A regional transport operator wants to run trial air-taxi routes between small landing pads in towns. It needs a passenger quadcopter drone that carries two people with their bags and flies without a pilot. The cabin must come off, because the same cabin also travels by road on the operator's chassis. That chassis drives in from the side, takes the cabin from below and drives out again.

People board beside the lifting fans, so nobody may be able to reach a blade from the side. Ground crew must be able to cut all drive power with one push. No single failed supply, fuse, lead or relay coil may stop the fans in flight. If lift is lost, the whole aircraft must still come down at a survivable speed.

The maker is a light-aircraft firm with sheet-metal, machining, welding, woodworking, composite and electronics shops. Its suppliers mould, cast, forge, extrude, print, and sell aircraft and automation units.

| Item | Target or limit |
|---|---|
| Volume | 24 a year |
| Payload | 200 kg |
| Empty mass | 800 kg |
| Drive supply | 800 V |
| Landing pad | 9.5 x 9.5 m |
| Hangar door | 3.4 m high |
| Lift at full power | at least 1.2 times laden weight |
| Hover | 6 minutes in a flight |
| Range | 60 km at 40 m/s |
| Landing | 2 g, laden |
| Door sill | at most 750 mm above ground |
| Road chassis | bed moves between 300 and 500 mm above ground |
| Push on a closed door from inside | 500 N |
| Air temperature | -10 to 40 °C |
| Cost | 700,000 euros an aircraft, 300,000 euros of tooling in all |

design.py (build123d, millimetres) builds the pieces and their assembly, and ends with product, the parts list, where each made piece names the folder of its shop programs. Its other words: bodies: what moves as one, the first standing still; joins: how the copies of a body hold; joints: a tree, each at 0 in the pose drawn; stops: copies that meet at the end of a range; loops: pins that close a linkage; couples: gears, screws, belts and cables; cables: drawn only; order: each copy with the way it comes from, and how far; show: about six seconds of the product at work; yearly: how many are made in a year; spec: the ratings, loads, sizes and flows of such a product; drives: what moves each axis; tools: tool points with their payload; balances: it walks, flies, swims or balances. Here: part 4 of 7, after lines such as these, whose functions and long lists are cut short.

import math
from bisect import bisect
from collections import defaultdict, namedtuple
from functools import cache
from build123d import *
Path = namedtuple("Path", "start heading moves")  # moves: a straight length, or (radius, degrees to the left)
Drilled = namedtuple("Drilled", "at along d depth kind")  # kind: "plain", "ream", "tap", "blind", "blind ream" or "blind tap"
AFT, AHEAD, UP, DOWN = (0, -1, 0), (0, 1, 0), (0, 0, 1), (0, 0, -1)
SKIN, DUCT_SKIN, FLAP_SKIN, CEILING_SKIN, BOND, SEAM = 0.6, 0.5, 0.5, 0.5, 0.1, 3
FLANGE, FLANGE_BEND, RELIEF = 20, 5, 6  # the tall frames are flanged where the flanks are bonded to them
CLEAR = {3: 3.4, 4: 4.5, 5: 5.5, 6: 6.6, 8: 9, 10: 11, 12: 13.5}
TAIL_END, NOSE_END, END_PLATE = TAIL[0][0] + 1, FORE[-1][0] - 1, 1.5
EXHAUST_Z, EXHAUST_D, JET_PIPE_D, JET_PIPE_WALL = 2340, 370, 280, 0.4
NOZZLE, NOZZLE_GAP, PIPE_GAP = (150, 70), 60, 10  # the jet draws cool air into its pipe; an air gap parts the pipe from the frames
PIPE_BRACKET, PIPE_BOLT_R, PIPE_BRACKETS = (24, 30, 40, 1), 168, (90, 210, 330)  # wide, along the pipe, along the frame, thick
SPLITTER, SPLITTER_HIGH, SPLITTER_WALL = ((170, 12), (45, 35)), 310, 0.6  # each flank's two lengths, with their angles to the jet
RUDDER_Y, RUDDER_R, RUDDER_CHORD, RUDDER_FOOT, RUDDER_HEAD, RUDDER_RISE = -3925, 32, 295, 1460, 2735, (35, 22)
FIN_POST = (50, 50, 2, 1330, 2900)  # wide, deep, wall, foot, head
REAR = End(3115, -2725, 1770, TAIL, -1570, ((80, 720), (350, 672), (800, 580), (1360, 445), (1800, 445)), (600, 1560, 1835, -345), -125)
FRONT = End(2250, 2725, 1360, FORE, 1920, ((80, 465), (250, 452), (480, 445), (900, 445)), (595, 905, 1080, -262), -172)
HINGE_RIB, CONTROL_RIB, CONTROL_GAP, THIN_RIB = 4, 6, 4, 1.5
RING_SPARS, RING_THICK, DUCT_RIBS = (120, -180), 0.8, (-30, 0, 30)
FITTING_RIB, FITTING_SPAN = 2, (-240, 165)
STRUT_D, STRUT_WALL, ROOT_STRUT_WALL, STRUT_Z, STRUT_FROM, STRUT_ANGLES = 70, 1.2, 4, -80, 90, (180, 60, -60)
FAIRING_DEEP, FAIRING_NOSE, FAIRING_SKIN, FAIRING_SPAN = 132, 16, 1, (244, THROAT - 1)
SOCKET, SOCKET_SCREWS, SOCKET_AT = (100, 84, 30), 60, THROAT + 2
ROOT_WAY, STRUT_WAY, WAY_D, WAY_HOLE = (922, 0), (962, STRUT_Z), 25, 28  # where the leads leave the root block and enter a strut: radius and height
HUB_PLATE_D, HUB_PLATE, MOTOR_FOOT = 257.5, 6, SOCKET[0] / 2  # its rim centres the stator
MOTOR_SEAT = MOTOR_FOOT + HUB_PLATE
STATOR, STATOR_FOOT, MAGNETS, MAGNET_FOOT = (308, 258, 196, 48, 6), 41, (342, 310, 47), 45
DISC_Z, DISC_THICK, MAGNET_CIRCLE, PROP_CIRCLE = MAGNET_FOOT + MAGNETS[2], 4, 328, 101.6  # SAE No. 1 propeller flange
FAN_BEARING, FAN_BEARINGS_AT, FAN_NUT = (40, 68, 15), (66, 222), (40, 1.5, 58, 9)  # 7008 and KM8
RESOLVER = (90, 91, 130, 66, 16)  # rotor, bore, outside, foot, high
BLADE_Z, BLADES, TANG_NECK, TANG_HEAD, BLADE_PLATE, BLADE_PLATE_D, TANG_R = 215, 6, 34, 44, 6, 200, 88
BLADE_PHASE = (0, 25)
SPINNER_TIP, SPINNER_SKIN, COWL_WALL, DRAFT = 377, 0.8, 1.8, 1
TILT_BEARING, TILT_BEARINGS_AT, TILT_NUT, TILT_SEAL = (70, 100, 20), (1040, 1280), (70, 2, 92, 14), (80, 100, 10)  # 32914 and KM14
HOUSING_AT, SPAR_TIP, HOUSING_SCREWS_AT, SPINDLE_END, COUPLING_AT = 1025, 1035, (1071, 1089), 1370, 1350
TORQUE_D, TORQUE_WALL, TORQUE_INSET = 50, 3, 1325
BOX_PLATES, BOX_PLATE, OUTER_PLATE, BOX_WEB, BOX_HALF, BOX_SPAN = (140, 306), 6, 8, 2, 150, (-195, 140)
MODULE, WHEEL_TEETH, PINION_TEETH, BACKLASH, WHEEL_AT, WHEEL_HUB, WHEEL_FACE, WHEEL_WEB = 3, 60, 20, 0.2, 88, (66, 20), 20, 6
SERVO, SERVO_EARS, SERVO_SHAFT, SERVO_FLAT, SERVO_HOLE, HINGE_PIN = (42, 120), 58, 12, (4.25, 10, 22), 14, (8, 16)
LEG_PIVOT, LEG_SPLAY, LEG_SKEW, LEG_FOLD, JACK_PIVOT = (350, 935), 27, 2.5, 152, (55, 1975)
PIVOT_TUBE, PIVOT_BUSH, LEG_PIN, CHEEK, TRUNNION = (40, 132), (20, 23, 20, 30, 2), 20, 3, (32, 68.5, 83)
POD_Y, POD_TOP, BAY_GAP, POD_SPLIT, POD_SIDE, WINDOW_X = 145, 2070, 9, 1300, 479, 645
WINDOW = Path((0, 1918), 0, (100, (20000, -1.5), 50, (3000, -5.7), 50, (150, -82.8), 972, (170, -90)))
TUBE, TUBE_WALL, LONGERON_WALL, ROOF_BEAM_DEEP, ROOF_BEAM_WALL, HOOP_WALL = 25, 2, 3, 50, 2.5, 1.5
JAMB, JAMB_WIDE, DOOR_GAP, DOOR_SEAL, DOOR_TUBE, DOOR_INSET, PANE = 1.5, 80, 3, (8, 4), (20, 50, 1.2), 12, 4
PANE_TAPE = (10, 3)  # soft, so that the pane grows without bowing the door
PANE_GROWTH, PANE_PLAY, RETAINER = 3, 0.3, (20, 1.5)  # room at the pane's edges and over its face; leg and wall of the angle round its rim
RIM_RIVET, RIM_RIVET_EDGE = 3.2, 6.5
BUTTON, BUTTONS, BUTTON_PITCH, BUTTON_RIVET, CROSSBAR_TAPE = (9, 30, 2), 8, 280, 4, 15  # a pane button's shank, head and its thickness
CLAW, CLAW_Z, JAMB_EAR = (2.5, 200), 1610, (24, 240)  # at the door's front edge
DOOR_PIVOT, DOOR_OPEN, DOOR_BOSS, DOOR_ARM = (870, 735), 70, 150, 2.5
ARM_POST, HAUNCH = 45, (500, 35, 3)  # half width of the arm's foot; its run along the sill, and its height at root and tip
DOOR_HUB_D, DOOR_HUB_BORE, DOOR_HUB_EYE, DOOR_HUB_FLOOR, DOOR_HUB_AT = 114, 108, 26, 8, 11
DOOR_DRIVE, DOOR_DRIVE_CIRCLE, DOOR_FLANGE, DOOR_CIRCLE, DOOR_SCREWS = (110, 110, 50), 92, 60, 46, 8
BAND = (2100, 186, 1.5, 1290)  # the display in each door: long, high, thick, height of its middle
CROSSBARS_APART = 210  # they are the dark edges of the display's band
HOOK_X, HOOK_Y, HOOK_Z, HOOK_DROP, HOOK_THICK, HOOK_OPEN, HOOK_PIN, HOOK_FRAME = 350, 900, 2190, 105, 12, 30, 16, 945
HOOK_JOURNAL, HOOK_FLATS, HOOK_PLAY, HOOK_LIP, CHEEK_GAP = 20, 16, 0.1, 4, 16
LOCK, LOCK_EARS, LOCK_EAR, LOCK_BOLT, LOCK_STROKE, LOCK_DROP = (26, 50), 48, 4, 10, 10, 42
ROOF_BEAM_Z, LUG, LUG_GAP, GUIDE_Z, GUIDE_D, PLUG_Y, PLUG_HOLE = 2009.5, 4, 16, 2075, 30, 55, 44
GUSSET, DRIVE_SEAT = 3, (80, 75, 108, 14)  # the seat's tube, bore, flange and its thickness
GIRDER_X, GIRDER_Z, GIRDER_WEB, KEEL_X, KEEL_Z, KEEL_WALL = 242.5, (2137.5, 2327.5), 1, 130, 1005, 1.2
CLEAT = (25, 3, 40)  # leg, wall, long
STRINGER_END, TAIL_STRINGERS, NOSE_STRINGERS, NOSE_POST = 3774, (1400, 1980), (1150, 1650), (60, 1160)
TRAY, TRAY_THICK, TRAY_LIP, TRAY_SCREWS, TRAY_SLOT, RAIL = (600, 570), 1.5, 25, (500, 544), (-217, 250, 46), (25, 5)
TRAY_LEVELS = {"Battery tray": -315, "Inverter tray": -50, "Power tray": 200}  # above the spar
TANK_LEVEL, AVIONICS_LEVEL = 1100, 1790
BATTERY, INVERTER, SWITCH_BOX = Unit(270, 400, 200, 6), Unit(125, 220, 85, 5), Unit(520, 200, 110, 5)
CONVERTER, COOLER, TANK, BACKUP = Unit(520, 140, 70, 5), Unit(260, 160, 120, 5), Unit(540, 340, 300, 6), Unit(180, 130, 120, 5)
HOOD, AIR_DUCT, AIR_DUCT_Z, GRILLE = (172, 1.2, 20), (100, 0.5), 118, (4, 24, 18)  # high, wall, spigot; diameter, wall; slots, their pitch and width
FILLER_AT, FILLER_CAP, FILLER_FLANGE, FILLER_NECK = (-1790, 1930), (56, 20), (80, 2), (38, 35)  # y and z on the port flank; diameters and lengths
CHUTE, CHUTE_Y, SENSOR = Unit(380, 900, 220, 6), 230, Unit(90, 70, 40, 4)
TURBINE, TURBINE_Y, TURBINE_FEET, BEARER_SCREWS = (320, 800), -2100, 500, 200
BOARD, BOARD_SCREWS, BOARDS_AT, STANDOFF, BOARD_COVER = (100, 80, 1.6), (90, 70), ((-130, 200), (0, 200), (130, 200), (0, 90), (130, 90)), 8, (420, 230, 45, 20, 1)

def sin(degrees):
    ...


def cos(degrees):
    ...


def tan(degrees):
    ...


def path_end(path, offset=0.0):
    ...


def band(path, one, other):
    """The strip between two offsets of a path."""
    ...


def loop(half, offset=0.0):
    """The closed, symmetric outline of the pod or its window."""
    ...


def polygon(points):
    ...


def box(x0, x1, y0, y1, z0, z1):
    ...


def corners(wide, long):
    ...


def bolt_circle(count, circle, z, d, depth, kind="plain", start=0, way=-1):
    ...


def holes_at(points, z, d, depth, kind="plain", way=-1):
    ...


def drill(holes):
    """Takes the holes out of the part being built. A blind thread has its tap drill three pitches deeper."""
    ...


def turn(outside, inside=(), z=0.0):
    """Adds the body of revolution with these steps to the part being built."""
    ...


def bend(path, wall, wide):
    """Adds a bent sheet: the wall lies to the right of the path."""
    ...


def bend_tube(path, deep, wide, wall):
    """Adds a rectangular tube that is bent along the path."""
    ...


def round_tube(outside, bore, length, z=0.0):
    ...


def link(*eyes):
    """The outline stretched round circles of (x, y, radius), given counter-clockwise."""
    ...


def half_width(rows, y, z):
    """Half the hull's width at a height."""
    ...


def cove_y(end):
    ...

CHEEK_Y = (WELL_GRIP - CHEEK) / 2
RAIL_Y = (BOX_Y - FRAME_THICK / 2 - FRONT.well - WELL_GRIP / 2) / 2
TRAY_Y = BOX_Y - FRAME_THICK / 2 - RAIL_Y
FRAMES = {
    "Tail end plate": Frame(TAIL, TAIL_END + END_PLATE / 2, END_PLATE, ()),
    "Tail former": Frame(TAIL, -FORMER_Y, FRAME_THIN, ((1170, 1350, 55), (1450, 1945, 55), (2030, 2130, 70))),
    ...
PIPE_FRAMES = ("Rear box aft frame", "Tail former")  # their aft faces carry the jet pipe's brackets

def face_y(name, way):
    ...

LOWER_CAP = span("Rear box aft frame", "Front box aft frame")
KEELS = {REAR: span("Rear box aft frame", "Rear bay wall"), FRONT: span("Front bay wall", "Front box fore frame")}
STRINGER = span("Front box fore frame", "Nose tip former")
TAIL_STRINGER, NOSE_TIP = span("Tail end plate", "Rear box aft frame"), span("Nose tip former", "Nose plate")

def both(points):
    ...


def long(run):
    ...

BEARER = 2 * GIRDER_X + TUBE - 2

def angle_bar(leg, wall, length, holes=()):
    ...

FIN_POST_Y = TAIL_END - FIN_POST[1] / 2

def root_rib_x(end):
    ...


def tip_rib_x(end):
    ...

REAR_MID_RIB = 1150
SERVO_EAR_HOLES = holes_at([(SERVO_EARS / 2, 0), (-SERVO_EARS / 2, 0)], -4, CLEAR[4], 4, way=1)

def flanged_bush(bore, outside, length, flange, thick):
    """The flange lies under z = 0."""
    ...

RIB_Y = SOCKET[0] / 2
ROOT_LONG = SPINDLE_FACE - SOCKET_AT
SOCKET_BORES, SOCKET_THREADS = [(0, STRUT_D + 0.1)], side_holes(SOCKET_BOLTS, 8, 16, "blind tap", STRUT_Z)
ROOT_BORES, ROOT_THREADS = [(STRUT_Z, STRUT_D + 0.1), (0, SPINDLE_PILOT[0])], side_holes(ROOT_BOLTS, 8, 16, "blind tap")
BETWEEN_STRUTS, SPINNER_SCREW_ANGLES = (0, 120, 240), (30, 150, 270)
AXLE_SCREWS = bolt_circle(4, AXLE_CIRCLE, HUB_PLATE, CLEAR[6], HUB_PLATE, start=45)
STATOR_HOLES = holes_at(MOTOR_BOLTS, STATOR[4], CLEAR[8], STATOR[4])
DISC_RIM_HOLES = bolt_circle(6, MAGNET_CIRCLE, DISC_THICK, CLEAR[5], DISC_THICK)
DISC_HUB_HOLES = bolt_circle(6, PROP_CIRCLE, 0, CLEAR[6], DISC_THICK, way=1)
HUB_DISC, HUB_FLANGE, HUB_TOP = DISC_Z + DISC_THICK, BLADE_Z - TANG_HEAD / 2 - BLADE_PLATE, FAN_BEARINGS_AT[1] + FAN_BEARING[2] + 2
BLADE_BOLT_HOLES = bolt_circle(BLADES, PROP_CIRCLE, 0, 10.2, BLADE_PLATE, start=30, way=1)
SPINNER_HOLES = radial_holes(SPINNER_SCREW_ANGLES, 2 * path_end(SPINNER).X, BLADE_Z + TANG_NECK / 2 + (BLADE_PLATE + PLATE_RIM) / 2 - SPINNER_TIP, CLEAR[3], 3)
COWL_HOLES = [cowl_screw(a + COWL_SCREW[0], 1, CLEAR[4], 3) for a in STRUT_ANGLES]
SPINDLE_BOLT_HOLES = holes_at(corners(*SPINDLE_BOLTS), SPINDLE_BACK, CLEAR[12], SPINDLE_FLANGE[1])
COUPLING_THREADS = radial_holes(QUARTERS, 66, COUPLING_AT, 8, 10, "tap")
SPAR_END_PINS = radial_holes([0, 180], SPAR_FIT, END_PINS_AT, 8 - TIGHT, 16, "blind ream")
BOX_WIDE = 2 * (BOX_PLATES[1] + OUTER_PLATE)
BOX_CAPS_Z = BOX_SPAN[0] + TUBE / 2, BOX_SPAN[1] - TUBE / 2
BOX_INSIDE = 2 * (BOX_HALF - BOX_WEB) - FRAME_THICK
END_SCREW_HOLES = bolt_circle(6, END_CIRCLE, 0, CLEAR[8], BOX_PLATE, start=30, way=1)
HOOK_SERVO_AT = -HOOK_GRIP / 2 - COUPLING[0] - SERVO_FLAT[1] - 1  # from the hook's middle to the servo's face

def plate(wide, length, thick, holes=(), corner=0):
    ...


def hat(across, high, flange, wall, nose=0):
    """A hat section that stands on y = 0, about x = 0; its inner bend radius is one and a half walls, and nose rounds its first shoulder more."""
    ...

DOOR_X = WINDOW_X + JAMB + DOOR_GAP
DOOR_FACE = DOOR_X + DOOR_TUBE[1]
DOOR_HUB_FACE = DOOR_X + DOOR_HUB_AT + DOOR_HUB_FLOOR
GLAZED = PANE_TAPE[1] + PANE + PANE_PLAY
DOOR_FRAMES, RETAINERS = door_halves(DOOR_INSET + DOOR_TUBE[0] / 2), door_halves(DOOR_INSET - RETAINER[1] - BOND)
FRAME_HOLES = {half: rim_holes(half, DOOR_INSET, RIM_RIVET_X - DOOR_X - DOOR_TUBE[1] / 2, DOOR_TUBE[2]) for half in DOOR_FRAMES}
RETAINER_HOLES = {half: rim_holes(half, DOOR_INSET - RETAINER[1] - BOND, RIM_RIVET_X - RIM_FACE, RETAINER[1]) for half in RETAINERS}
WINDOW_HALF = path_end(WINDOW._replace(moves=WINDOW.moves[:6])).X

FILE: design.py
CLAW_ROOT = Path((-DOOR_INSET + CLAW[0], 30), -90, (21, (CLAW[0], 90), DOOR_INSET + JAMB_EAR[0] + 1 - 2 * CLAW[0]))
CLAW_SECTION = CLAW_ROOT._replace(moves=(*CLAW_ROOT.moves, ((path_end(CLAW_ROOT).Y + JAMB + 0.5 + CLAW[0]) / 2, -172), 14))


def make_door_claw():
    """As the door shuts, its open hem slides behind the jamb's ear and holds the front edge in. x runs from the window's edge forward, y outboard."""
    with BuildPart() as part:
        bend(CLAW_SECTION, *CLAW)
    return part.part


def door_frame(half):
    """The tube stands on edge, against a push from inside."""
    with BuildPart() as part:
        bend_tube(DOOR_FRAMES[half], *DOOR_TUBE)
        drill(FRAME_HOLES[half])
    return part.part


def make_door_frame():
    return door_frame(1)


def make_door_frame_b():
    return door_frame(-1)


CROSSBAR = round(2 * (WINDOW_HALF - DOOR_INSET - DOOR_TUBE[0]) - BOND, 1)
CROSSBARS_Z = [BAND[3] + way * CROSSBARS_APART / 2 for way in (1, -1)]
BUTTONS_Y = [(k - (BUTTONS - 1) / 2) * BUTTON_PITCH for k in range(BUTTONS)]
DISPLAY_LEAD_Y, DISPLAY_LEAD_HOLE = DOOR_PIVOT[0] - 50, 10
CROSSBAR_HOLES = [*(Drilled((0, DOOR_TUBE[1] / 2, y), (0, -1, 0), BUTTON_RIVET + 0.1, DOOR_TUBE[2], "plain") for y in BUTTONS_Y),
                  *(Drilled((DOOR_TUBE[0] / 2, 0, way * DISPLAY_LEAD_Y), (-1, 0, 0), DISPLAY_LEAD_HOLE, DOOR_TUBE[0], "plain") for way in (1, -1))]


def make_door_crossbar():
    """y points outboard. The two cross holes vent and drain it, and one passes the display's lead."""
    with BuildPart() as part:
        with BuildSketch():
            Rectangle(*DOOR_TUBE[:2])
            Rectangle(*(side - 2 * DOOR_TUBE[2] for side in DOOR_TUBE[:2]), mode=Mode.SUBTRACT)
        extrude(amount=CROSSBAR / 2, both=True)
        drill(CROSSBAR_HOLES)
    return part.part


def make_crossbar_bush():
    return flanged_bush(DISPLAY_LEAD_HOLE - 2, DISPLAY_LEAD_HOLE - 0.25, DOOR_TUBE[0] + 1, DISPLAY_LEAD_HOLE + 4, 1.5)


def make_crossbar_tape():
    return plate(CROSSBAR - 2, CROSSBAR_TAPE, PANE_TAPE[1], holes_at([(y, 0) for y in BUTTONS_Y], PANE_TAPE[1], BUTTON[0] + 1, PANE_TAPE[1]))


PANE_BUTTON = [(BUTTON[0], GLAZED), BUTTON[1:]], [], 0
BUTTON_HOLE = holes_at([(0, 0)], GLAZED + BUTTON[2], BUTTON_RIVET + 0.1, GLAZED + BUTTON[2])


def make_pane_button():
    """Its shank is riveted hard to the crossbar, and the pane slides under its head."""
    with BuildPart() as part:
        turn(*PANE_BUTTON)
        drill(BUTTON_HOLE)
    return part.part


def pane_retainer(half):
    """One leg laps over the pane's rim, and the other is bonded and riveted to the frame's edge. z points outboard from its face."""
    leg, wall = RETAINER
    with BuildPart() as part:
        extrude(band(RETAINERS[half], 0, -leg), -wall)
        extrude(band(RETAINERS[half], 0, -wall), -leg)
        drill(RETAINER_HOLES[half])
    return part.part


def make_pane_retainer_a():
    return pane_retainer(1)


def make_pane_retainer_b():
    return pane_retainer(-1)


def blind_rivet(d, grip):
    """As set; its head bears on z = 0."""
    with BuildPart() as part:
        round_tube(2 * d, 0, 0.3 * d)
        round_tube(d, 0, grip, -grip)
        round_tube(1.4 * d, 0, d, -grip - d)
    return part.part


def make_rim_rivet():
    return blind_rivet(RIM_RIVET, RETAINER[1] + BOND + DOOR_TUBE[2])


def make_button_rivet():
    return blind_rivet(BUTTON_RIVET, BUTTON[2] + GLAZED + DOOR_TUBE[2])


def make_door_arm():
    """One lies flush with each face of the frame, so that the pair holds the open door against the wind."""
    (y, z), (run, root, tip), rim = DOOR_PIVOT, HAUNCH, DOOR_INSET + DOOR_TUBE[0]
    foot = path_end(WINDOW).Y
    with BuildPart() as part:
        with BuildSketch() as outline:
            add([link((y, z, DOOR_BOSS / 2), (y + 280, z + 80, 34)), link((y, z, ARM_POST), (y, z - 130, ARM_POST))])
            add(polygon([(y, foot), (y, foot + rim + root), (y - run, foot + rim + tip), (y - run, foot)]))
            fillet(outline.vertices().filter_by(lambda corner: abs(abs(corner.X - y) - ARM_POST) < BOND and corner.Y > foot + rim), 10)
            add(loop(WINDOW, -rim - BOND), mode=Mode.INTERSECT)
            with Locations(DOOR_PIVOT):
                Circle(DOOR_HUB_D / 2 + BOND, mode=Mode.SUBTRACT)
        extrude(amount=DOOR_ARM)
    return part.part


DOOR_HUB = ([(DOOR_HUB_D, DOOR_TUBE[1])],
            [(DOOR_HUB_BORE, DOOR_HUB_AT), (DOOR_HUB_EYE, DOOR_HUB_FLOOR), (DOOR_HUB_BORE, DOOR_TUBE[1] - DOOR_HUB_AT - DOOR_HUB_FLOOR)], 0)
DOOR_HUB_HOLES = bolt_circle(DOOR_SCREWS, DOOR_CIRCLE, DOOR_HUB_AT + DOOR_HUB_FLOOR, CLEAR[6], DOOR_HUB_FLOOR, start=45)


def make_door_hub():
    """It is welded into both arms. Its floor is clamped between the drive's flange and the cap, and its skirt clears the drive's screws."""
    with BuildPart() as part:
        turn(*DOOR_HUB)
        drill(DOOR_HUB_HOLES)
    return part.part


def make_door_pane():
    with BuildPart() as part:
        with BuildSketch():
            add(loop(WINDOW, -DOOR_INSET - PANE_GROWTH))
            with Locations(DOOR_PIVOT):
                Circle(52, mode=Mode.SUBTRACT)
            with Locations(*[(y, z) for y in BUTTONS_Y for z in CROSSBARS_Z]):
                Circle(BUTTON[0] / 2 + PANE_GROWTH, mode=Mode.SUBTRACT)
        extrude(amount=PANE)
    return part.part


CAP_STEM, CAP_DISC = DOOR_FACE + GLAZED - DOOR_HUB_FACE, 5.8
DOOR_CAP = [(DOOR_FLANGE, CAP_STEM), (DOOR_BOSS, CAP_DISC)], [], 0
DOOR_CAP_HOLES = bolt_circle(DOOR_SCREWS, DOOR_CIRCLE, CAP_STEM + CAP_DISC, CLEAR[6], CAP_STEM + CAP_DISC, start=45)


def make_door_cap():
    with BuildPart() as part:
        turn(*DOOR_CAP)
        drill(DOOR_CAP_HOLES)
    return part.part


DOOR_SHAFT = DOOR_X + DOOR_HUB_AT - WINDOW_X
DOOR_DRIVE_HOLES = bolt_circle(4, DOOR_DRIVE_CIRCLE, 0, CLEAR[6], DOOR_DRIVE[2], start=45)
DOOR_FLANGE_THREADS = bolt_circle(DOOR_SCREWS, DOOR_CIRCLE, DOOR_SHAFT, 6, 15, "tap", 45)


def make_door_drive_case():
    with BuildPart() as part:
        turn([(DRIVE_SEAT[1] - 0.2, DOOR_DRIVE[1] - DOOR_DRIVE[2]), (DOOR_DRIVE[0], DOOR_DRIVE[2])], z=-DOOR_DRIVE[1])
        drill(DOOR_DRIVE_HOLES + holes_at([(0, 0)], 0, DOOR_FLANGE + 0.1, 15))
    return part.part


def make_door_drive_flange():
    with BuildPart() as part:
        turn([(DOOR_FLANGE, DOOR_SHAFT + 14.9)], z=-14.9)
        drill(DOOR_FLANGE_THREADS)
    return part.part


# ======================================== Power and avionics ========================================
def unit_screws(unit):
    return corners(unit.wide - 30, unit.long - 30)


def unit_threads(unit):
    return holes_at(unit_screws(unit), 0, unit.screw, 14, "tap", way=1)


def unit_case(unit, sockets=(), ribs=0, threads=None):
    """A bought box with threads in its base, ribs on its lid, and sockets given as (point, way, diameter)."""
    with BuildPart() as part:
        with BuildSketch():
            RectangleRounded(unit.wide, unit.long, 8)
        extrude(amount=unit.high - 4 * bool(ribs))
        if ribs:
            with BuildSketch(Plane.XY.offset(unit.high - 4)):
                with GridLocations((unit.wide - 30) / (ribs - 1), 0, ribs, 1):
                    Rectangle(4, unit.long - 24)
            extrude(amount=4)
        for at, way, d in sockets:
            add(Solid.make_cylinder(d / 2, SOCKET_NECK + 1, Plane(Vector(at) - Vector(way), z_dir=way)))
        drill(threads or unit_threads(unit))
    return part.part


SOCKET_NECK = 10
BATTERY_X, INVERTERS_X = 145, (-216, -72, 72, 216)
BATTERY_PLUG = ((0, -BATTERY.long / 2, 150), AFT, 34)
INVERTER_PLUGS = {"motor": ((0, INVERTER.long / 2, 48), AHEAD, 30), "supply": ((0, -INVERTER.long / 2, 48), AFT, 26),
                  "resolver": ((40, INVERTER.long / 2, 62), AHEAD, 14), "bus in": ((-40, -INVERTER.long / 2, 62), AFT, 14), "bus out": ((40, -INVERTER.long / 2, 62), AFT, 14)}
SWITCH_PLUGS = {x: ((x, -SWITCH_BOX.long / 2, 55), AFT, 32) for x in (*INVERTERS_X, BATTERY_X, -BATTERY_X, 0)}
SWITCH_PLUGS.update(converter=((-200, SWITCH_BOX.long / 2, 45), AHEAD, 16), generator=((SWITCH_BOX.wide / 2, 40, 55), (1, 0, 0), 40))
CONVERTER_PLUGS = {(hand, k): ((hand * CONVERTER.wide / 2, 15 * k - 45, 33 + 22 * (k % 2)), (hand, 0, 0), 15) for hand in (1, -1) for k in range(8)}
CONVERTER_PLUGS.update({name: ((x, -CONVERTER.long / 2, 45), AFT, 16) for name, x in (("charge", -165), ("supply", -200), ("bus", -235))})
COMPUTER_PLUGS = {-1: (-25, -BOARD[1] / 2), 1: (25, -BOARD[1] / 2), "sensor": (0, BOARD[1] / 2)}
STOP_PLUGS = {"supply": (-30, -BOARD[1] / 2), "front": (0, -BOARD[1] / 2), "rear": (30, -BOARD[1] / 2), "button": (-BOARD[0] / 2, 0)}
COOLER_AT = (155, -175)
# What stands on each tray: name, size, and places; y points to the spar
TRAYS = {"Battery tray": [("Battery pack", BATTERY, [(BATTERY_X, 55), (-BATTERY_X, 55)])],
         "Inverter tray": [("Inverter", INVERTER, [(x, -20) for x in INVERTERS_X])],
         "Power tray": [("Switch box", SWITCH_BOX, [(0, -30)]), ("Converter", CONVERTER, [(0, 175)])],
         "Tank tray": [("Fuel cell", TANK, [(0, 85)]), ("Cooler", COOLER, [COOLER_AT])],
         "Avionics tray": [("Backup battery", BACKUP, [(-160, -110)]), ("Cooler", COOLER, [COOLER_AT])]}
SLOTS = {"Inverter tray": (-TRAY_SLOT[1], TRAY_SLOT[1]), "Power tray": (-TRAY_SLOT[1], TRAY_SLOT[1]), "Avionics tray": (-40, 0)}  # for cables
TRAY_BEND = 2.5 * TRAY_THICK
TRAY_SECTION = Path((TRAY[0] / 2, TRAY_LIP), -90, (TRAY_LIP - TRAY_BEND, (TRAY_BEND, -90), TRAY[0] - 2 * TRAY_BEND, (TRAY_BEND, -90), TRAY_LIP - TRAY_BEND))
COVER_AT, COVER = (0, 145), hat(BOARD_COVER[0], *BOARD_COVER[2:])
COVER_SCREWS = corners(BOARD_COVER[0] + BOARD_COVER[3] + 3, BOARD_COVER[1] - 40)
BOARD_POSTS = [(x + dx, y + dy) for x, y in BOARDS_AT for dx, dy in corners(*BOARD_SCREWS)]


def down_through(points, top, d):
    """Holes in a bent sheet that is drawn with y up; the points are those of its plan."""
    return [Drilled((x, top, -y), (0, -1, 0), d, top, "plain") for x, y in points]


def tray(name):
    """x across, y up."""
    with BuildPart() as part:
        bend(TRAY_SECTION, TRAY_THICK, TRAY[1])
        drill(down_through(corners(*TRAY_SCREWS), TRAY_THICK, CLEAR[5]))
        for _, unit, spots in TRAYS[name]:
            drill(down_through([(x + dx, y + dy) for x, y in spots for dx, dy in unit_screws(unit)], TRAY_THICK, CLEAR[unit.screw]))
            with BuildSketch(Plane.XZ):  # air for the unit's base
                with Locations(*[(x, -y) for x, y in spots]):
                    RectangleRounded(unit.wide - 70, unit.long - 70, 15)
            extrude(amount=-TRAY_THICK, mode=Mode.SUBTRACT)
        if name in SLOTS:
            with BuildSketch(Plane.XZ):
                with Locations((sum(SLOTS[name]) / 2, -TRAY_SLOT[0])):
                    SlotOverall(long(SLOTS[name]) + TRAY_SLOT[2], TRAY_SLOT[2])
            extrude(amount=-TRAY_THICK, mode=Mode.SUBTRACT)
        if name == "Avionics tray":
            drill(down_through(BOARD_POSTS, TRAY_THICK, 4.2) + down_through([(x + COVER_AT[0], y + COVER_AT[1]) for x, y in COVER_SCREWS], TRAY_THICK, CLEAR[4]))
    return part.part


def make_battery_tray():
    return tray("Battery tray")


def make_inverter_tray():
    return tray("Inverter tray")


def make_power_tray():
    return tray("Power tray")


def make_tank_tray():
    return tray("Tank tray")


def make_avionics_tray():
    return tray("Avionics tray")


def make_board_cover():
    with BuildPart() as part:
        bend(COVER, BOARD_COVER[4], BOARD_COVER[1])
        drill(down_through(COVER_SCREWS, BOARD_COVER[4], CLEAR[4]))
    return part.part


def board():
    return plate(*BOARD, holes_at(corners(*BOARD_SCREWS), BOARD[2], 3.2, BOARD[2]), corner=3)


def make_flight_computer():
    return board()


def make_stop_board():
    return board()


RAIL_THREADS = [Drilled((RAIL_Y - TRAY_SCREWS[1] / 2, 0, way * TRAY_SCREWS[0] / 2), (0, 1, 0), 5, RAIL[1], "tap") for way in (1, -1)]

def make_tray_rail():
    return angle_bar(*RAIL, TRAY[0], RAIL_THREADS)


def make_battery_pack():
    return unit_case(BATTERY, [BATTERY_PLUG], 7)


def make_inverter():
    return unit_case(INVERTER, INVERTER_PLUGS.values(), 6)


def make_switch_box():
    return unit_case(SWITCH_BOX, SWITCH_PLUGS.values())


def make_converter():
    return unit_case(CONVERTER, CONVERTER_PLUGS.values(), 18)


def make_cooler():
    return unit_case(COOLER, ribs=16)


def make_cooler_hood():
    """The radiator draws its air from the leg wells, through the window in its tray; the hood leads it overboard to port."""
    high, wall, spigot = HOOD
    with BuildPart() as part:
        for inset, mode in ((0, Mode.ADD), (wall, Mode.SUBTRACT)):
            x, top = COOLER.wide / 2 - 3 - inset, high - inset
            with BuildSketch(Plane.XZ) as side:
                add(polygon([(-x, -4), (x, -4), (x, 25 - inset), (-40, top), (-x, top)]))
                fillet(side.vertices().sort_by(Axis.X)[2], 60 - inset)
            extrude(amount=COOLER.long / 2 - 3 - inset, both=True, mode=mode)
        with BuildSketch(Plane.XY.offset(-4)):
            Rectangle(COOLER.wide - 7, COOLER.long - 7)
            Rectangle(COOLER.wide - 23, COOLER.long - 23, mode=Mode.SUBTRACT)
        extrude(amount=wall)
        for grow, start, mode in ((wall, 4, Mode.ADD), (0, 6, Mode.SUBTRACT)):
            with BuildSketch(Plane.YZ.offset(start - COOLER.wide / 2)):
                with Locations((0, AIR_DUCT_Z)):
                    Circle(AIR_DUCT[0] / 2 + BOND + grow)
            extrude(amount=-spigot - start, mode=mode)
    return part.part


def cooler_top(end):
    fore = math.copysign(1, end.y)
    return Vector(fore * COOLER_AT[0], fore * (TRAY_Y + COOLER_AT[1]), (TANK_LEVEL if end is REAR else AVIONICS_LEVEL) + TRAY_THICK + COOLER.high)


def grille(end):
    """The side view of the slots that a radiator's air leaves by."""
    count, pitch, wide = GRILLE
    with BuildSketch() as slots:
        for rise in ((k - (count - 1) / 2) * pitch for k in range(count)):
            with Locations((cooler_top(end).Y, cooler_top(end).Z + AIR_DUCT_Z + rise)):
                SlotOverall(round(math.sqrt(AIR_DUCT[0] ** 2 - 4 * rise ** 2)), wide)
    return slots.sketch


def air_duct_end(end):
    """z runs to port from the hood; the duct is cut to the slope of the skin."""
    x, y, z = cooler_top(end) + Vector(-COOLER.wide / 2, 0, AIR_DUCT_Z)
    a, b, c = (Vector(u, v, half_width(end.hull, y - u, z + v) + x - 3) for u, v, _ in (polar(AIR_DUCT[0] / 2, angle, 0) for angle in BETWEEN_STRUTS))
    return Plane((a + b + c) / 3, z_dir=(b - a).cross(c - a))


def air_duct(end):
    with BuildPart() as part:
        round_tube(AIR_DUCT[0], AIR_DUCT[0] - 2 * AIR_DUCT[1], 600)
        split(bisect_by=air_duct_end(end), keep=Keep.BOTTOM)
    return part.part


def make_rear_air_duct():
    return air_duct(REAR)


def make_front_air_duct():
    return air_duct(FRONT)


def make_fuel_cell():
    return unit_case(TANK)


def make_fuel_filler():
    """z runs inward from the skin's outside, with which the cap is flush."""
    with BuildPart() as part:
        turn([(FILLER_CAP[0], SKIN + BOND), FILLER_FLANGE, FILLER_CAP, FILLER_NECK])
    return part.part


def make_backup_battery():
    return unit_case(BACKUP)


def make_sensor():
    return unit_case(SENSOR)


CHUTE_FEET = 600
CHUTE_THREADS = holes_at(corners(BEARER_SCREWS, CHUTE_FEET), 0, 8, 18, "tap", way=1)


def make_parachute():
    return unit_case(CHUTE, threads=CHUTE_THREADS)


FIREWALL = (440, 830, 0.5)
BEARER_TOP = GIRDER_Z[0] + 1.5 * TUBE
TURBINE_RISE = EXHAUST_Z - BEARER_TOP - FIREWALL[2]
TURBINE_THREADS = holes_at(corners(BEARER_SCREWS, TURBINE_FEET), 0, 8, 18, "tap", way=1)


def make_turbogenerator():
    """From the back: nozzle, turbine, combustor, compressor, generator, intake."""
    steps = [NOZZLE, (295, 80), (TURBINE[0], 220), (260, 110), (300, 230), (240, 60), (290, 30)]
    with BuildPart() as core:
        turn(steps, z=-TURBINE[1] / 2)
        drill(holes_at([(0, 0)], -TURBINE[1] / 2, NOZZLE[0] - 6, 60, way=1) + holes_at([(0, 0)], TURBINE[1] / 2, 210, 50))
    with BuildPart() as part:
        add(Plane((0, 0, TURBINE_RISE), z_dir=AHEAD) * core.part)
        with BuildSketch():
            with Locations(*corners(BEARER_SCREWS, TURBINE_FEET)):
                RectangleRounded(40, 40, 6)
        extrude(amount=100)
        drill(TURBINE_THREADS)
    return part.part


def make_firewall():
    return plate(*FIREWALL, holes_at(corners(BEARER_SCREWS, TURBINE_FEET), FIREWALL[2], CLEAR[8], FIREWALL[2]), corner=10)


JET_PIPE = Path((JET_PIPE_D / 2, 0), -90, ((JET_PIPE_D / 2, -359.9),))
JET_PIPE_SPAN = TAIL_END + 50, TURBINE_Y - TURBINE[1] / 2 + NOZZLE[1] - NOZZLE_GAP


def make_jet_pipe():
    with BuildPart() as part:
        bend(JET_PIPE, JET_PIPE_WALL, long(JET_PIPE_SPAN))
    return part.part


def splitter_path():
    """From one trailing edge round the nose to the other; x points aft from the nose's centre."""
    (first, lean), (second, kick), nose = *SPLITTER, 10
    half = Path((-nose, 0), 90, ((nose, lean - 90), first, (20, kick - lean), second))
    edge = path_end(half)
    return Path((edge.X, -edge.Y), 180 - kick, (*half.moves[:0:-1], (nose, 2 * lean - 180), *half.moves[1:]))


SPLITTER_PATH = splitter_path()
SPLITTER_Y = TAIL_END + END_PLATE + SPLITTER_PATH.start[0]


def make_jet_splitter():
    """It parts the jet, and throws each half outboard, clear of the fin and the rudder; the fin post stands in the cool air behind it."""
    with BuildPart() as room:
        add(Solid.make_cylinder(JET_PIPE_D / 2 - JET_PIPE_WALL - BOND, 400, Plane.YZ.offset(-50)))
        add(box(SPLITTER_Y - JET_PIPE_SPAN[0] + 10, 400, -150, 150, -SPLITTER_HIGH / 2, SPLITTER_HIGH / 2))
    with BuildPart() as part:
        bend(SPLITTER_PATH, SPLITTER_WALL, SPLITTER_HIGH + 10)
        add(room.part, mode=Mode.INTERSECT)
    return part.part


BRACKET_BEND = 2.5 * PIPE_BRACKET[3]
BRACKET_PATH = Path((PIPE_BRACKET[2], 0), 180, (PIPE_BRACKET[2] - BRACKET_BEND, (BRACKET_BEND, -90), PIPE_BRACKET[1] - BRACKET_BEND))
BRACKET_HOLE = [Drilled((PIPE_BOLT_R - JET_PIPE_D / 2, PIPE_BRACKET[3], 0), (0, -1, 0), CLEAR[5], PIPE_BRACKET[3], "plain")]


def make_pipe_bracket():
    """x points away from the pipe, y aft along it."""
    with BuildPart() as part:
        bend(BRACKET_PATH, PIPE_BRACKET[3], PIPE_BRACKET[0])
        drill(BRACKET_HOLE)
    return part.part


def make_stop_button():
    with BuildPart() as part:
        turn([(22, 42), (30, 8), (20, 8), (40, 12)], z=-42)
    return part.part


# ======================================== Standard parts ========================================
CAP_HEADS = {3: (5.5, 2.5), 4: (7, 3), 5: (8.5, 4), 6: (10, 5), 8: (13, 6), 10: (16, 8), 12: (18, 10)}  # head, key
BUTTON_HEADS = {3: (5.7, 1.65, 2), 5: (9.5, 2.75, 3), 6: (10.5, 3.3, 4)}  # head, its height, key
WASHERS = {"ISO7089 M10": (20, 10.5, 2), "ISO7089 M12": (24, 13, 2.5)}
NUTS = {"ISO4032 M5": (8, 4.7), "ISO10511 M4": (7, 5), "ISO10511 M10": (16, 11.4), "ISO10511 M12": (18, 14.4)}  # across flats, high


def screw(d, length, head, high, key, crown):
    with BuildPart() as part:
        dome = [(head / 2 * (1 - 0.6 * crown), high)] if crown else []
        revolve(Plane.XZ * polygon([(0, -length), (d / 2, -length), (d / 2, 0), (head / 2, 0), (head / 2, high * (1 - crown)), *dome, (0, high)]), Axis.Z)
        with BuildSketch(Plane.XY.offset(high)):
            RegularPolygon(key / 2, 6, major_radius=False)
        extrude(amount=-0.55 * high, mode=Mode.SUBTRACT)
    return part.part


def standard(name):
    """A screw, nut, dowel or stand-off by its name in the catalogue."""
    kind, size = name.split()
    d, *length = (float(v) for v in size.lstrip("M").split("x"))
    if kind == "ISO4762":
        return screw(d, length[0], CAP_HEADS[d][0], d, CAP_HEADS[d][1], 0)
    if kind == "ISO7380":
        return screw(d, length[0], *BUTTON_HEADS[d], 0.75)
    if kind == "TAPPING":
        return screw(d, length[0], 8, 3.5, 3, 0.5)
    with BuildPart() as part:
        if name in NUTS:
            with BuildSketch():
                RegularPolygon(NUTS[name][0] / 2, 6, major_radius=False)
                Circle(d / 2, mode=Mode.SUBTRACT)
            extrude(amount=NUTS[name][1])
        elif name in WASHERS:
            round_tube(*WASHERS[name])
        elif kind == "STANDOFF":
            round_tube(4.2, d, length[0])
        else:
            turn([(d, length[0])])
    return part.part


# ======================================== Places, joins and order of assembly ========================================
places, bodies, joins, order = defaultdict(list), defaultdict(list), [], []
joints, drives, couples, loops, stops = [], [], [], [], []
HOME, FLIP, HANDS = Location(), Rot(180, 0, 0), {1: "right", -1: "left"}
ENDS = {REAR: "Rear", FRONT: "Front"}


def frame_at(origin, x, z):
    return Location(Plane(origin, x_dir=x, z_dir=z))


def lift(z):
    return Pos(0, 0, z)


def half_turn(hand):
    return Rot(0, 0, 90 - 90 * hand)


ON_XZ, ON_YZ = Location(Plane.XZ), Location(Plane.YZ)


def point(at, local=(0, 0, 0)):
    return [round(v, 3) for v in (at * Pos(*local)).position]


def way(at, local):
    """A direction or move of a placed piece, in the product's frame."""
    return [round(v, 8) for v in (at * Pos(*local)).position - at.position]


def step(steps, copies, moves):
    if len(moves) == 1:
        steps.append({"put": copies, "from": [round(v, 4) for v in Vector(moves[0]).normalized()], "travel": round(Vector(moves[0]).length, 1)})
    else:
        steps.append({"put": copies, **({"path": [list(move) for move in moves]} if moves else {})})


def place(name, at, body="carrier", **joined):
    places[name].append(at)
    copy = f"{name}-{len(places[name])}"
    bodies[body].append(copy)
    for kind, others in joined.items():
        joins.extend([copy, other, kind] for other in ([others] if isinstance(others, str) else others))
    return copy


def fit(steps, name, at, *moves, body="carrier", **joined):
    """Places a copy. The moves lead from its place outward, in the product's frame."""
    copy = place(name, at, body, **joined)
    step(steps, [copy], moves)
    return copy


def slide(steps, name, at, travel, body="carrier", **joined):
    """Places a copy that comes along its own z."""
    return fit(steps, name, at, way(at, (0, 0, travel)), body=body, **joined)


def fit_group(steps, name, group, *moves):
    steps.append({"group": name, "steps": group})
    step(steps, ["@" + name], moves)


def screws(steps, name, at, holes, body="carrier", stand=0.0, then=()):
    """One screw in each hole, its head standing off by stand; those that point the same way share a step. Those without a lock nut take threadlocker."""
    batches = defaultdict(list)
    for hole in holes:
        seat = at * Location(Plane(Vector(hole.at) - Vector(hole.along) * stand, z_dir=-Vector(hole.along)))
        batches[tuple(way(seat, (0, 0, float(name.split("x")[-1]) + 2)))].append(place(name, seat, body))
    for move, copies in batches.items():
        step(steps, copies, [move, *then])


def bearing(steps, name, at, travel, shaft_body, housing_body, housing):
    """Both rings; gives the inner one."""
    rings = [place(f"{name} inner ring", at, shaft_body), place(f"{name} outer ring", at, housing_body, press=housing)]
    step(steps, rings, [way(at, (0, 0, travel))])
    return rings[0]


def hinge(name, on, at, axis, span=None, **more):
    joints.append({"name": name, "type": "hinge", "on": on, "moves": name, "at": point(at), "axis": list(axis), **({"range": list(span)} if span else {}), **more})


def drive(name, by, rated, peak, speed, brake=True):
    drives.append({"joint": name, "by": by, "rated": rated, "peak": peak, "speed": speed, "brake": brake})


def servo(steps, at, shaft_at, body, *moves, then=()):
    """A geared servo with a brake, on the far side of a 4 mm rib. To change it, a bonded skin or ceiling is warmed and lifted."""
    unit = [place("Servo case", at), place("Servo shaft", shaft_at, body)]
    step(steps, unit, [way(at, (0, 0, -35)), *moves])
    screws(steps, "Cap screw M4x8", at, SERVO_EAR_HOLES, then=then)
    drive(body, unit, 20, 35, 60)


# ---- The welded airframe; all seams are TIG, and it is painted before anything is bonded, pressed or screwed to it
def along_y(x, y, z):
    return frame_at((x, y, z), (1, 0, 0), AHEAD)


def root_frame(end, hand):
    """About a spar at the middle of the carrier: z outboard, y up."""
    return frame_at((0, end.y, end.z), (0, hand, 0), (hand, 0, 0))


def wing_frame(end, hand):
    return Pos(0, end.y, end.z) * Rot(0, 90 - 90 * hand, 0)


def flap_frame(end, hand, x=None):
    """About a flap's hinge: z outboard, x forward."""
    return wing_frame(end, hand) * frame_at((x or end.flap[0], end.hinge, 0), AHEAD, (1, 0, 0))


def tray_frame(end, level):
    """y points to the spar."""
    return Pos(0, math.copysign(TRAY_Y, end.y), level) * half_turn(math.copysign(1, end.y))


def tray_levels(end):
    last = {"Tank tray": TANK_LEVEL} if end is REAR else {"Avionics tray": AVIONICS_LEVEL}
    return {**{name: end.z + rise for name, rise in TRAY_LEVELS.items()}, **last}


POD_FRAME = Pos(0, POD_Y, 0)
RUDDER_FRAME = frame_at((0, RUDDER_Y, RUDDER_HEAD), AHEAD, (0, 0, -1))
HOOKS = {f"{'front' if fore > 0 else 'rear'} {side} hook": (hand, fore) for fore in (-1, 1) for hand, side in HANDS.items()}
part_of = {}  # copies that later steps join to


def hook_pin_frame(hand, fore):
    """At the middle of a hook's pin: z outboard, x down."""
    return frame_at((hand * HOOK_X, POD_Y + fore * HOOK_Y, HOOK_Z), DOWN, (hand, 0, 0))


def hook_plate_frame(hand, fore, out):
    """A cheek or servo plate whose middle lies so far outboard of the hook's."""
    return frame_at((hand * (HOOK_X + out) - fore * HINGE_RIB / 2, POD_Y + fore * HOOK_Y, HOOK_Z), DOWN, (fore, 0, 0))


def from_flank(hand, fore):
    """The way to a hook before the skins are on."""
    return (0, -fore * 100, 0), (hand * 300, 0, 0)


def hook_servo_frame(hand, fore):
    return hook_pin_frame(hand, fore) * lift(HOOK_SERVO_AT)


def hook_lock_frame(hand, fore):
    return hook_pin_frame(hand, fore) * Pos(LOCK_DROP, 0, CHEEK_GAP / 2 + HINGE_RIB)


def cross_frame(name, **joined):
    return fit(order, name, Pos(0, face_y(name, 1), 0) * ON_XZ, (0, math.copysign(4200, FRAMES[name].y) - FRAMES[name].y, 0), **joined)


def cleats(name, side, longerons):
    """A cross frame hangs on the longerons by cleats on one of its faces; longerons: the lower pair, then the upper one."""
    for k, longeron in enumerate(longerons):
        hand = 1 - 2 * (k % 2)
        rise = (CLEAT[2] - TUBE + 1) / 2 if " well " in name and k < 2 else 0  # above the well's partition
        at = frame_at((hand * (GIRDER_X - TUBE / 2), face_y(name, side), GIRDER_Z[k // 2] + rise), (-hand, 0, 0), (0, 0, -hand * side))
        fit(order, "Cleat", at, (-hand * 30, side * (FLANGE + 5), 0), (0, 0, 700), weld=[longeron, f"{name}-1"])


def bearers(y, feet, longerons, move):
    return [fit(order, "Bearer", frame_at((-BEARER / 2, y + k * feet / 2, GIRDER_Z[0] + TUBE), AHEAD, (1, 0, 0)), move, weld=longerons) for k in (1, -1)]


def hang_jet_pipe():
    """The front brackets are welded to the pipe; it slides in the rear ones as it grows with the heat."""
    group = []
    pipe = fit(group, "Jet pipe", along_y(0, sum(JET_PIPE_SPAN) / 2, EXHAUST_Z) * Rot(0, 0, 90))
    fit(group, "Jet splitter", frame_at((0, SPLITTER_Y, EXHAUST_Z), AFT, UP), (0, -250, 0), weld=pipe)
    fit_group(order, "jet pipe", group, (0, -1400, 0))
    for name, joined in zip(PIPE_FRAMES, ({"weld": pipe}, {})):
        for out in (Vector(cos(a), 0, sin(a)) for a in PIPE_BRACKETS):
            at = frame_at(Vector(0, face_y(name, -1), EXHAUST_Z) + out * (JET_PIPE_D / 2), out, out.cross(Vector(AFT)))
            fit(order, "Pipe bracket", at, way(at, (30, 30, 0)), **joined)
            screws(order, "Cap screw M5x12", at, BRACKET_HOLE)
            x, _, z = point(at, BRACKET_HOLE[0].at)
            slide(order, "Nut M5", along_y(x, face_y(name, 1), z), 12)


def weld_airframe():
    lower = [place("Lower longeron", along_y(hand * GIRDER_X, LOWER_CAP[0], GIRDER_Z[0])) for hand in HANDS]
    step(order, lower, [])
    bearers(CHUTE_Y, CHUTE_FEET, lower, (0, 0, 900))
    upper, middle, webs = [], [], defaultdict(list)
    for hand, longeron in zip(HANDS, lower):
        web = frame_at((hand * (GIRDER_X + TUBE / 2), POD_Y, sum(GIRDER_Z) / 2), (0, hand, 0), (hand, 0, 0))
        middle.append(slide(order, "Girder web", web, 100, weld=longeron))
        upper.append(fit(order, "Upper longeron", Pos(hand * GIRDER_X, 0, 0) * ON_YZ, (0, 0, 100), weld=middle[-1]))
        at = Pos(hand * (GIRDER_X + (TUBE + GIRDER_WEB) / 2) - GIRDER_WEB / 2, 0, 0) * ON_YZ
        for end, title in ENDS.items():
            webs[end].append(fit(order, f"{title} girder web", at, (hand * 100, 0, 0), weld=[middle[-1], longeron, upper[-1]]))
    for end, title in ENDS.items():
        fore = int(math.copysign(1, end.y))
        near, far = ("aft", "fore")[::fore]
        _, hook_frame = (cross_frame(f"{title} {name} frame", weld=lower + upper + middle) for name in ("chute", "hook"))
        wall, inner = cross_frame(f"{title} bay wall", weld=middle), cross_frame(f"{title} well {near} frame", weld=webs[end])
        cleats(f"{title} bay wall", -fore, lower + upper)
        cleats(f"{title} well {near} frame", fore, lower + upper)
        for hand in HANDS:
            bracket = lambda name, out: fit(order, name, hook_plate_frame(hand, fore, out), *from_flank(hand, fore), weld=hook_frame)
            part_of[hand, fore] = [bracket("Hook cheek", k * (CHEEK_GAP + HINGE_RIB) / 2) for k in (-1, 1)]
            bracket("Hook servo plate", HOOK_SERVO_AT + HINGE_RIB / 2)
        part_of["guide", fore] = fit(order, "Guide plate", POD_FRAME * half_turn(fore) * Pos(0, HOOK_Y, GUIDE_Z), (0, 0, -200), weld=hook_frame)
        partitions = []
        for hand, longeron in zip(HANDS, lower):
            partitions.append(fit(order, "Well partition", Pos(0, end.well, 0) * half_turn(hand) * ON_XZ, (0, 0, -1300), weld=[inner, longeron, *partitions]))
        outer = cross_frame(f"{title} well {far} frame", weld=partitions + webs[end])
        cleats(f"{title} well {far} frame", -fore, lower + upper)
        cheeks = [fit(order, "Well cheek", Pos(0, end.well + k * CHEEK_Y + CHEEK / 2, k * fore * CHEEK_Y * tan(LEG_SKEW)) * ON_XZ, (0, 0, -1300), weld=frame_)
                  for k, frame_ in ((-fore, inner), (fore, outer))]
        for hand in HANDS:
            for name, at in zip(("Trunnion sleeve", "Jack sleeve"), pin_frames(end, hand)):
                for turned, cheek in zip((HOME, FLIP), cheeks[::hand * fore]):
                    slide(order, name, at * turned, 20, weld=cheek)
        if end is REAR:
            bearers(TURBINE_Y, TURBINE_FEET, lower, (0, -900, 0))
        rail_frames = [cross_frame("Rear tray frame") if end is REAR else cheeks[1], cross_frame(f"{title} box {near} frame", weld=upper + webs[end] + lower * (end is FRONT))]
        for name in ("Rear tray frame", "Rear box fore frame") * (end is REAR):
            cleats(name, -1, lower)
        keels = [slide(order, "Tail keel" if end is REAR else "Nose keel", along_y(hand * KEEL_X, KEELS[end][0], KEEL_Z), fore * 1700, weld=[wall, inner, outer, rail_frames[1]]) for hand in HANDS]
        for level in tray_levels(end).values():
            for k, frame_ in zip((-1, 1), rail_frames):
                fit(order, "Tray rail", tray_frame(end, level) * frame_at((0, k * RAIL_Y, 0), (0, -k, 0), (k, 0, 0)), (900, 0, 0), weld=frame_)
        web_at = lambda k: Pos(0, end.y + (k * fore * (BOX_INSIDE + BOX_WEB) + BOX_WEB) / 2, end.z) * ON_XZ
        web = fit(order, "Box web", web_at(-1), (0, fore * 100, 0), weld=rail_frames[1])
        caps = lambda k, **joined: [fit(order, "Box cap", frame_at((-BOX_WIDE / 2, end.y + k * fore * (BOX_INSIDE - TUBE) / 2, end.z + z), AHEAD, (1, 0, 0)), (0, fore * 100, 0), **joined)
                                    for z in BOX_CAPS_Z]
        near_side = [web, *caps(-1, weld=web)]
        plates = [fit(order, name, root_frame(end, hand) * lift(x), (0, fore * 100, 0), weld=near_side) for name, x in zip(("Inner box plate", "Outer box plate"), BOX_PLATES) for hand in HANDS]
        web = fit(order, "Box web", web_at(1), (0, fore * 100, 0), weld=plates + caps(1, weld=plates))
        last = cross_frame(f"{title} box {far} frame", weld=[web, *keels, *lower * (end is REAR)])
        name, heights, run = ("Tail stringer", TAIL_STRINGERS, TAIL_STRINGER) if end is REAR else ("Nose stringer", NOSE_STRINGERS, STRINGER)
        stringers = [slide(order, name, along_y(0, run[0], z), fore * 100, weld=last) for z in heights]
        cross_frame("Tail former" if end is REAR else "Nose former", weld=stringers)
        if end is REAR:
            hang_jet_pipe()
        cross_frame("Tail end plate" if end is REAR else "Nose tip former", weld=stringers)
        part_of["inner plates", end] = dict(zip(HANDS, plates[:2]))
    cross_frame("Nose plate", weld=[slide(order, "Nose post", along_y(x, NOSE_TIP[0], z), 50, weld="Nose tip former-1") for x, z in both([NOSE_POST])])
    post = fit(order, "Fin post", Pos(0, FIN_POST_Y, FIN_POST[3]), (0, -100, 0), weld="Tail end plate-1")
    part_of["fin ribs"] = [fit(order, "Fin rib", RUDDER_FRAME * lift(z), (0, -200, 0), weld=post) for z in (-CONTROL_GAP - HINGE_RIB, RUDDER_HEAD - RUDDER_FOOT + CONTROL_GAP)]


# ---- Wings
def out_of_box(hand):
    """The way from a box plate to the middle, and down between the keels."""
    return (-hand * 50, 0, 0), (0, 0, -1100)


def fit_spar(end, hand):
    title, name = ENDS[end], f"{ENDS[end].lower()} {HANDS[hand]}"
    root, group, out = root_frame(end, hand) * lift(BOX_PLATES[0] + BOX_PLATE), [], (hand * end.x, 0, 0)
    spar_ = fit(group, f"{title} spar", root)
    slide(group, "Spar ring", root_frame(end, hand) * lift(BOX_PLATES[1] + OUTER_PLATE / 2), -200, glue=spar_)
    stations, welded = [("root", root_rib_x(end)), ("mid", REAR_MID_RIB) if end is REAR else ("tip", tip_rib_x(end))], []
    ribs = [fit(welded, f"{title} {rib} rib", flap_frame(end, hand, x), out, glue=spar_) for rib, x in stations]
    web = wing_frame(end, hand) * Pos(end.flap[0] - CONTROL_GAP, cove_y(end) + THIN_RIB, 0) * ON_XZ
    web = fit(welded, f"{title} cove web", web, (0, -300, 0), weld=ribs)
    seat = flap_frame(end, hand, end.flap[1] + CONTROL_GAP)
    slide(welded, "Hinge bush", seat, -20, press=fit(welded, f"{title} hinge lug", seat, (0, -100, 0), weld=web))
    fit_group(group, f"{name} ribs", welded, out)  # welded aside, then bonded: the spar's alloy can't be welded
    if end is REAR:
        ribs.append(fit(group, "Rear tip rib", flap_frame(end, hand, tip_rib_x(end)), out, glue=spar_))
    plug = slide(group, "Spar end", root, -40)
    slide(group, "Plain bearing", root * lift(5), -40, press=plug)
    for hole in SPAR_END_PINS:
        slide(group, "Dowel 8x20", root * Location(Plane(Vector(hole.at) + Vector(hole.along) * hole.depth, z_dir=-Vector(hole.along))), 25, press=[plug, spar_])
    fit_group(order, f"{name} spar", group, (hand * 400, 0, 0))
    screws(order, "Cap screw M8x25", root * lift(-BOX_PLATE), END_SCREW_HOLES, then=out_of_box(hand))
    part_of["ribs", end, hand] = [*ribs, web]


def control_surface(name, skin_name, at, long_, swing, pin_long, lug_side):
    """A flap or the rudder with its end ribs, servo and hinge pin; z runs along the hinge."""
    group = []
    skin_ = fit(group, skin_name, at, body=name)
    slide(group, f"{skin_name} drive rib", at * lift(2), -50, name, glue=skin_)
    pin_at = at * lift(long_ + CONTROL_GAP + HINGE_RIB - pin_long)
    rib = slide(group, f"{skin_name} pin rib", pin_at, 350, name, glue=skin_)
    if name == "rudder":
        slide(group, "Rudder spacer", pin_at * lift(CONTROL_RIB), 40, name, glue=rib)
    fit_group(order, name, group, (0, -400, 0))
    seat = at * lift(-CONTROL_GAP - HINGE_RIB)
    servo(order, seat, seat, name, lug_side)
    slide(order, f"Dowel {HINGE_PIN[0]}x{pin_long}", pin_at, pin_long + 4, name, press=rib)
    hinge(name, "carrier", at, way(at, UP), (-swing, swing))


# ---- Ducts and fans
def duct_frame(end, hand):
    """x points outboard."""
    return Pos(hand * end.x, end.y, end.z) * half_turn(hand)


def tilt_frame(end, hand):
    """About the duct's centre: z inboard, y up."""
    return frame_at((hand * end.x, end.y, end.z), (0, -hand, 0), (-hand, 0, 0))


def motor_frame(end, hand, upper):
    return duct_frame(end, hand) * lift(STRUT_Z) * (HOME if upper else FLIP)


def fit_rotor(steps, unit, duct, name, ccw, upper, axle, plate_):
    """One motor with its hub and six blades. The hub runs on the fixed axle in two angular contact bearings, back to back.
    Shims in the air gap guide the magnets over the stator, and are then drawn out through the disc."""
    out = lambda travel: way(unit, (0, 0, travel))
    stator = slide(steps, "Motor stator", unit * lift(MOTOR_SEAT), 260, duct)
    screws(steps, "Cap screw M8x25", unit * lift(MOTOR_SEAT), STATOR_HOLES, duct)
    slide(steps, "Resolver stator", unit * lift(MOTOR_SEAT), 220, duct, glue=plate_)
    rotor, group = unit * Rot(0, 0, BLADE_PHASE[not upper]), []
    hub = fit(group, "Rotor hub", rotor, body=name)
    for z, travel in zip(FAN_BEARINGS_AT, (-30, 30)):
        joins.append([bearing(group, "Fan bearing", rotor * lift(z), travel, duct, name, hub), axle, "press"])
    slide(group, "Rotor disc", rotor * lift(DISC_Z), -60, name)
    screws(group, "Cap screw M6x16", rotor * lift(DISC_Z), DISC_HUB_HOLES, name)
    slide(group, "Resolver rotor", rotor * lift(RESOLVER[3]), -30, name, glue=hub)
    magnets = slide(group, "Motor magnet ring", rotor * lift(MAGNET_FOOT), -60, name)
    screws(group, "Cap screw M5x12", rotor * lift(DISC_Z), DISC_RIM_HOLES, name)
    fit_group(steps, name, group, out(220))
    slide(steps, "Fan lock nut", unit * lift(FAN_BEARINGS_AT[1] + FAN_BEARING[2]), 30, duct)
    slide(steps, "Motor cowl", unit, 220, duct)
    screws(steps, "Tapping screw 4.2x16", unit, COWL_HOLES, duct)
    slide(steps, "Blade plate", rotor * lift(HUB_FLANGE), 80, name)
    upright = HOME if upper else FLIP
    step(steps, [place("Blade ccw" if ccw else "Blade cw", rotor * lift(BLADE_Z) * Rot(0, 0, k * 360 / BLADES) * upright, name) for k in range(BLADES)], [out(200)])
    top = rotor * lift(2 * BLADE_Z - HUB_FLANGE) * Rot(0, 0, 360 / BLADES) * FLIP
    slide(steps, "Blade plate", top, -40, name)
    screws(steps, "Cap screw M10x75", top, BLADE_BOLT_HOLES, name)
    slide(steps, "Spinner", rotor * lift(SPINNER_TIP), 60, name)
    screws(steps, "Button screw M3x6", rotor * lift(SPINNER_TIP), SPINNER_HOLES, name)
    hinge(name, duct, unit, (0, 0, 1 if ccw else -1))
    drive(name, [stator, magnets], 200, 260, 2050 * 6, brake=False)

def build_duct(end, hand, duct):
    steps, at, tilt = [], duct_frame(end, hand), tilt_frame(end, hand)
    outer = {a % 360: fit(steps, "Duct root skin" if a == 180 else "Duct outer skin", at * Rot(0, 0, a), way(at * Rot(0, 0, a), (100, 0, 0)), body=duct) for a in STRUT_ANGLES}
    thirds = [at * Rot(0, 0, a) for a in BETWEEN_STRUTS]
    # The ring shares the thrust with the root strut in torsion: its spars and ribs are bonded to the skins with an epoxy fillet of 4 on both sides,
    # and the middle rib of each third so closes the skins' seam
    rings = [[fit(steps, name, third * lift(z), way(third, (-105, 0, 0)), (0, 0, 600), body=duct, glue=[outer[(a + k) % 360] for k in (60, -60)])
              for a, third in zip(BETWEEN_STRUTS, thirds)] for name, z in zip(("Lower ring spar", "Upper ring spar"), RING_SPARS[::-1])]
    spars_at = lambda a: [ring_[BETWEEN_STRUTS.index(a % 360)] for ring_ in rings]
    for third, spars in zip(thirds, zip(*rings)):
        for rib in (third * Rot(0, 0, a) * Pos(0, RING_THICK / 2, 0) * ON_XZ for a in DUCT_RIBS):
            fit(steps, "Duct rib", rib, way(rib, (-200, 0, 0)), (0, 0, 600), body=duct, glue=spars)
    radial = lambda a, r, x: at * Rot(0, 0, a) * frame_at((r, 0, STRUT_Z), x, (1, 0, 0))
    sockets, ribs = {}, {}
    for a in STRUT_ANGLES:
        group, spoke = [], at * Rot(0, 0, a)
        name, seat, threads = ("Root block", Pos(0, -STRUT_Z, 0), ROOT_THREADS) if a == 180 else ("Strut socket", HOME, SOCKET_THREADS)
        sockets[a] = fit(group, name, radial(a, SOCKET_AT, AHEAD) * seat, body=duct)
        ribs[a] = [slide(group, "Fitting rib", spoke * Pos(0, y, 0) * ON_XZ, travel, duct, glue=[*spars_at(beside), outer[a % 360]])
                   for y, travel, beside in ((-RIB_Y, 20, a - 60), (RIB_Y + FITTING_RIB, -20, a + 60))]
        screws(group, "Cap screw M8x16", radial(a, SOCKET_AT, AHEAD) * seat, threads, duct, FITTING_RIB)
        for side, rib in zip((-1, 1), ribs[a]):
            if a == 180 or a * side > 0:
                r, z = ROOT_WAY if a == 180 else STRUT_WAY
                slide(group, "Lead bush", spoke * frame_at((r, side * (RIB_Y + FITTING_RIB), z), (1, 0, 0), (0, -side, 0)), -10, duct, glue=rib)
        fit_group(steps, f"{duct} fitting {a % 360}", group, way(spoke, (-300, 0, 0)), (0, 0, 600))
    for a in STRUT_ANGLES:
        slide(steps, "Duct inner skin", at * Rot(0, 0, a), 650, duct, glue=spars_at(a + 60) + spars_at(a - 60) + ribs[a])
    for a, socket in sockets.items():
        group, inner = [], radial(a, STRUT_FROM, UP)
        name, seated = ("Root strut", ROOT_LONG) if a == 180 else ("Strut", SOCKET[2])
        tube = fit(group, name, inner, body=duct, glue=socket)
        fairing = slide(group, "Strut fairing", radial(a, FAIRING_SPAN[0], UP), 800, duct, glue=tube)
        fit(group, "Strut cuff", at * Rot(0, 0, a) * lift(STRUT_Z), way(inner, (0, 0, -200)), body=duct, glue=fairing)
        slide(group, "Strut socket", inner, -40, duct, glue=tube)
        fit_group(steps, f"{duct} strut {a % 360}", group, way(inner, (0, 0, -seated - 6)), (0, 0, 450))
    units = [motor_frame(end, hand, upper) for upper in (True, False)]
    plates = [None, slide(steps, "Hub plate", units[1] * lift(MOTOR_FOOT), 300, duct)]
    axle = slide(steps, "Fan axle", units[0], 620, duct)
    plates[0] = slide(steps, "Hub plate", units[0] * lift(MOTOR_FOOT), 300, duct)
    for unit, upper, plate_ in zip(units, (True, False), plates):
        screws(steps, "Cap screw M6x16", unit * lift(MOTOR_FOOT), AXLE_SCREWS, duct)
        fit_rotor(steps, unit, duct, duct.replace("duct", "upper fan" if upper else "lower fan"), (hand > 0) == upper, upper, axle, plate_)
    strip = fit(steps, "Light strip", at, (0, 0, -450), body=duct, glue=[outer[60], outer[300]])
    fit(steps, "Position light", at, way(at, (30, 0, 0)), body=duct, glue=[outer[60], outer[300], strip])
    spindle = slide(steps, "Spindle", tilt, 40, duct)
    screws(steps, "Cap screw M12x40", tilt, SPINDLE_BOLT_HOLES, duct)
    group = []
    housing = fit(group, "Spindle housing", tilt)
    for z, travel in zip(TILT_BEARINGS_AT, (-50, 40)):
        joins.append([bearing(group, "Tilt bearing", tilt * lift(z), travel, duct, "carrier", housing), spindle, "press"])
    slide(group, "Tilt seal", tilt * lift(HOUSING_AT + 2), -20, press=housing)
    fit_group(steps, f"{duct} housing", group, way(tilt, (0, 0, 360)))
    slide(steps, "Tilt lock nut", tilt * lift(TILT_BEARINGS_AT[1] + TILT_BEARING[2]), 80, duct)
    tube = slide(steps, f"{ENDS[end]} torque tube", tilt * lift(TORQUE_INSET), 60, duct)
    screws(steps, "Cap screw M8x12", tilt, COUPLING_THREADS, duct)
    slide(steps, "Cable bush", tilt * lift(end.x - WHEEL_AT) * FLIP, -10, duct, glue=tube)
    part_of["duct skin", end, hand] = outer[180]
    return steps
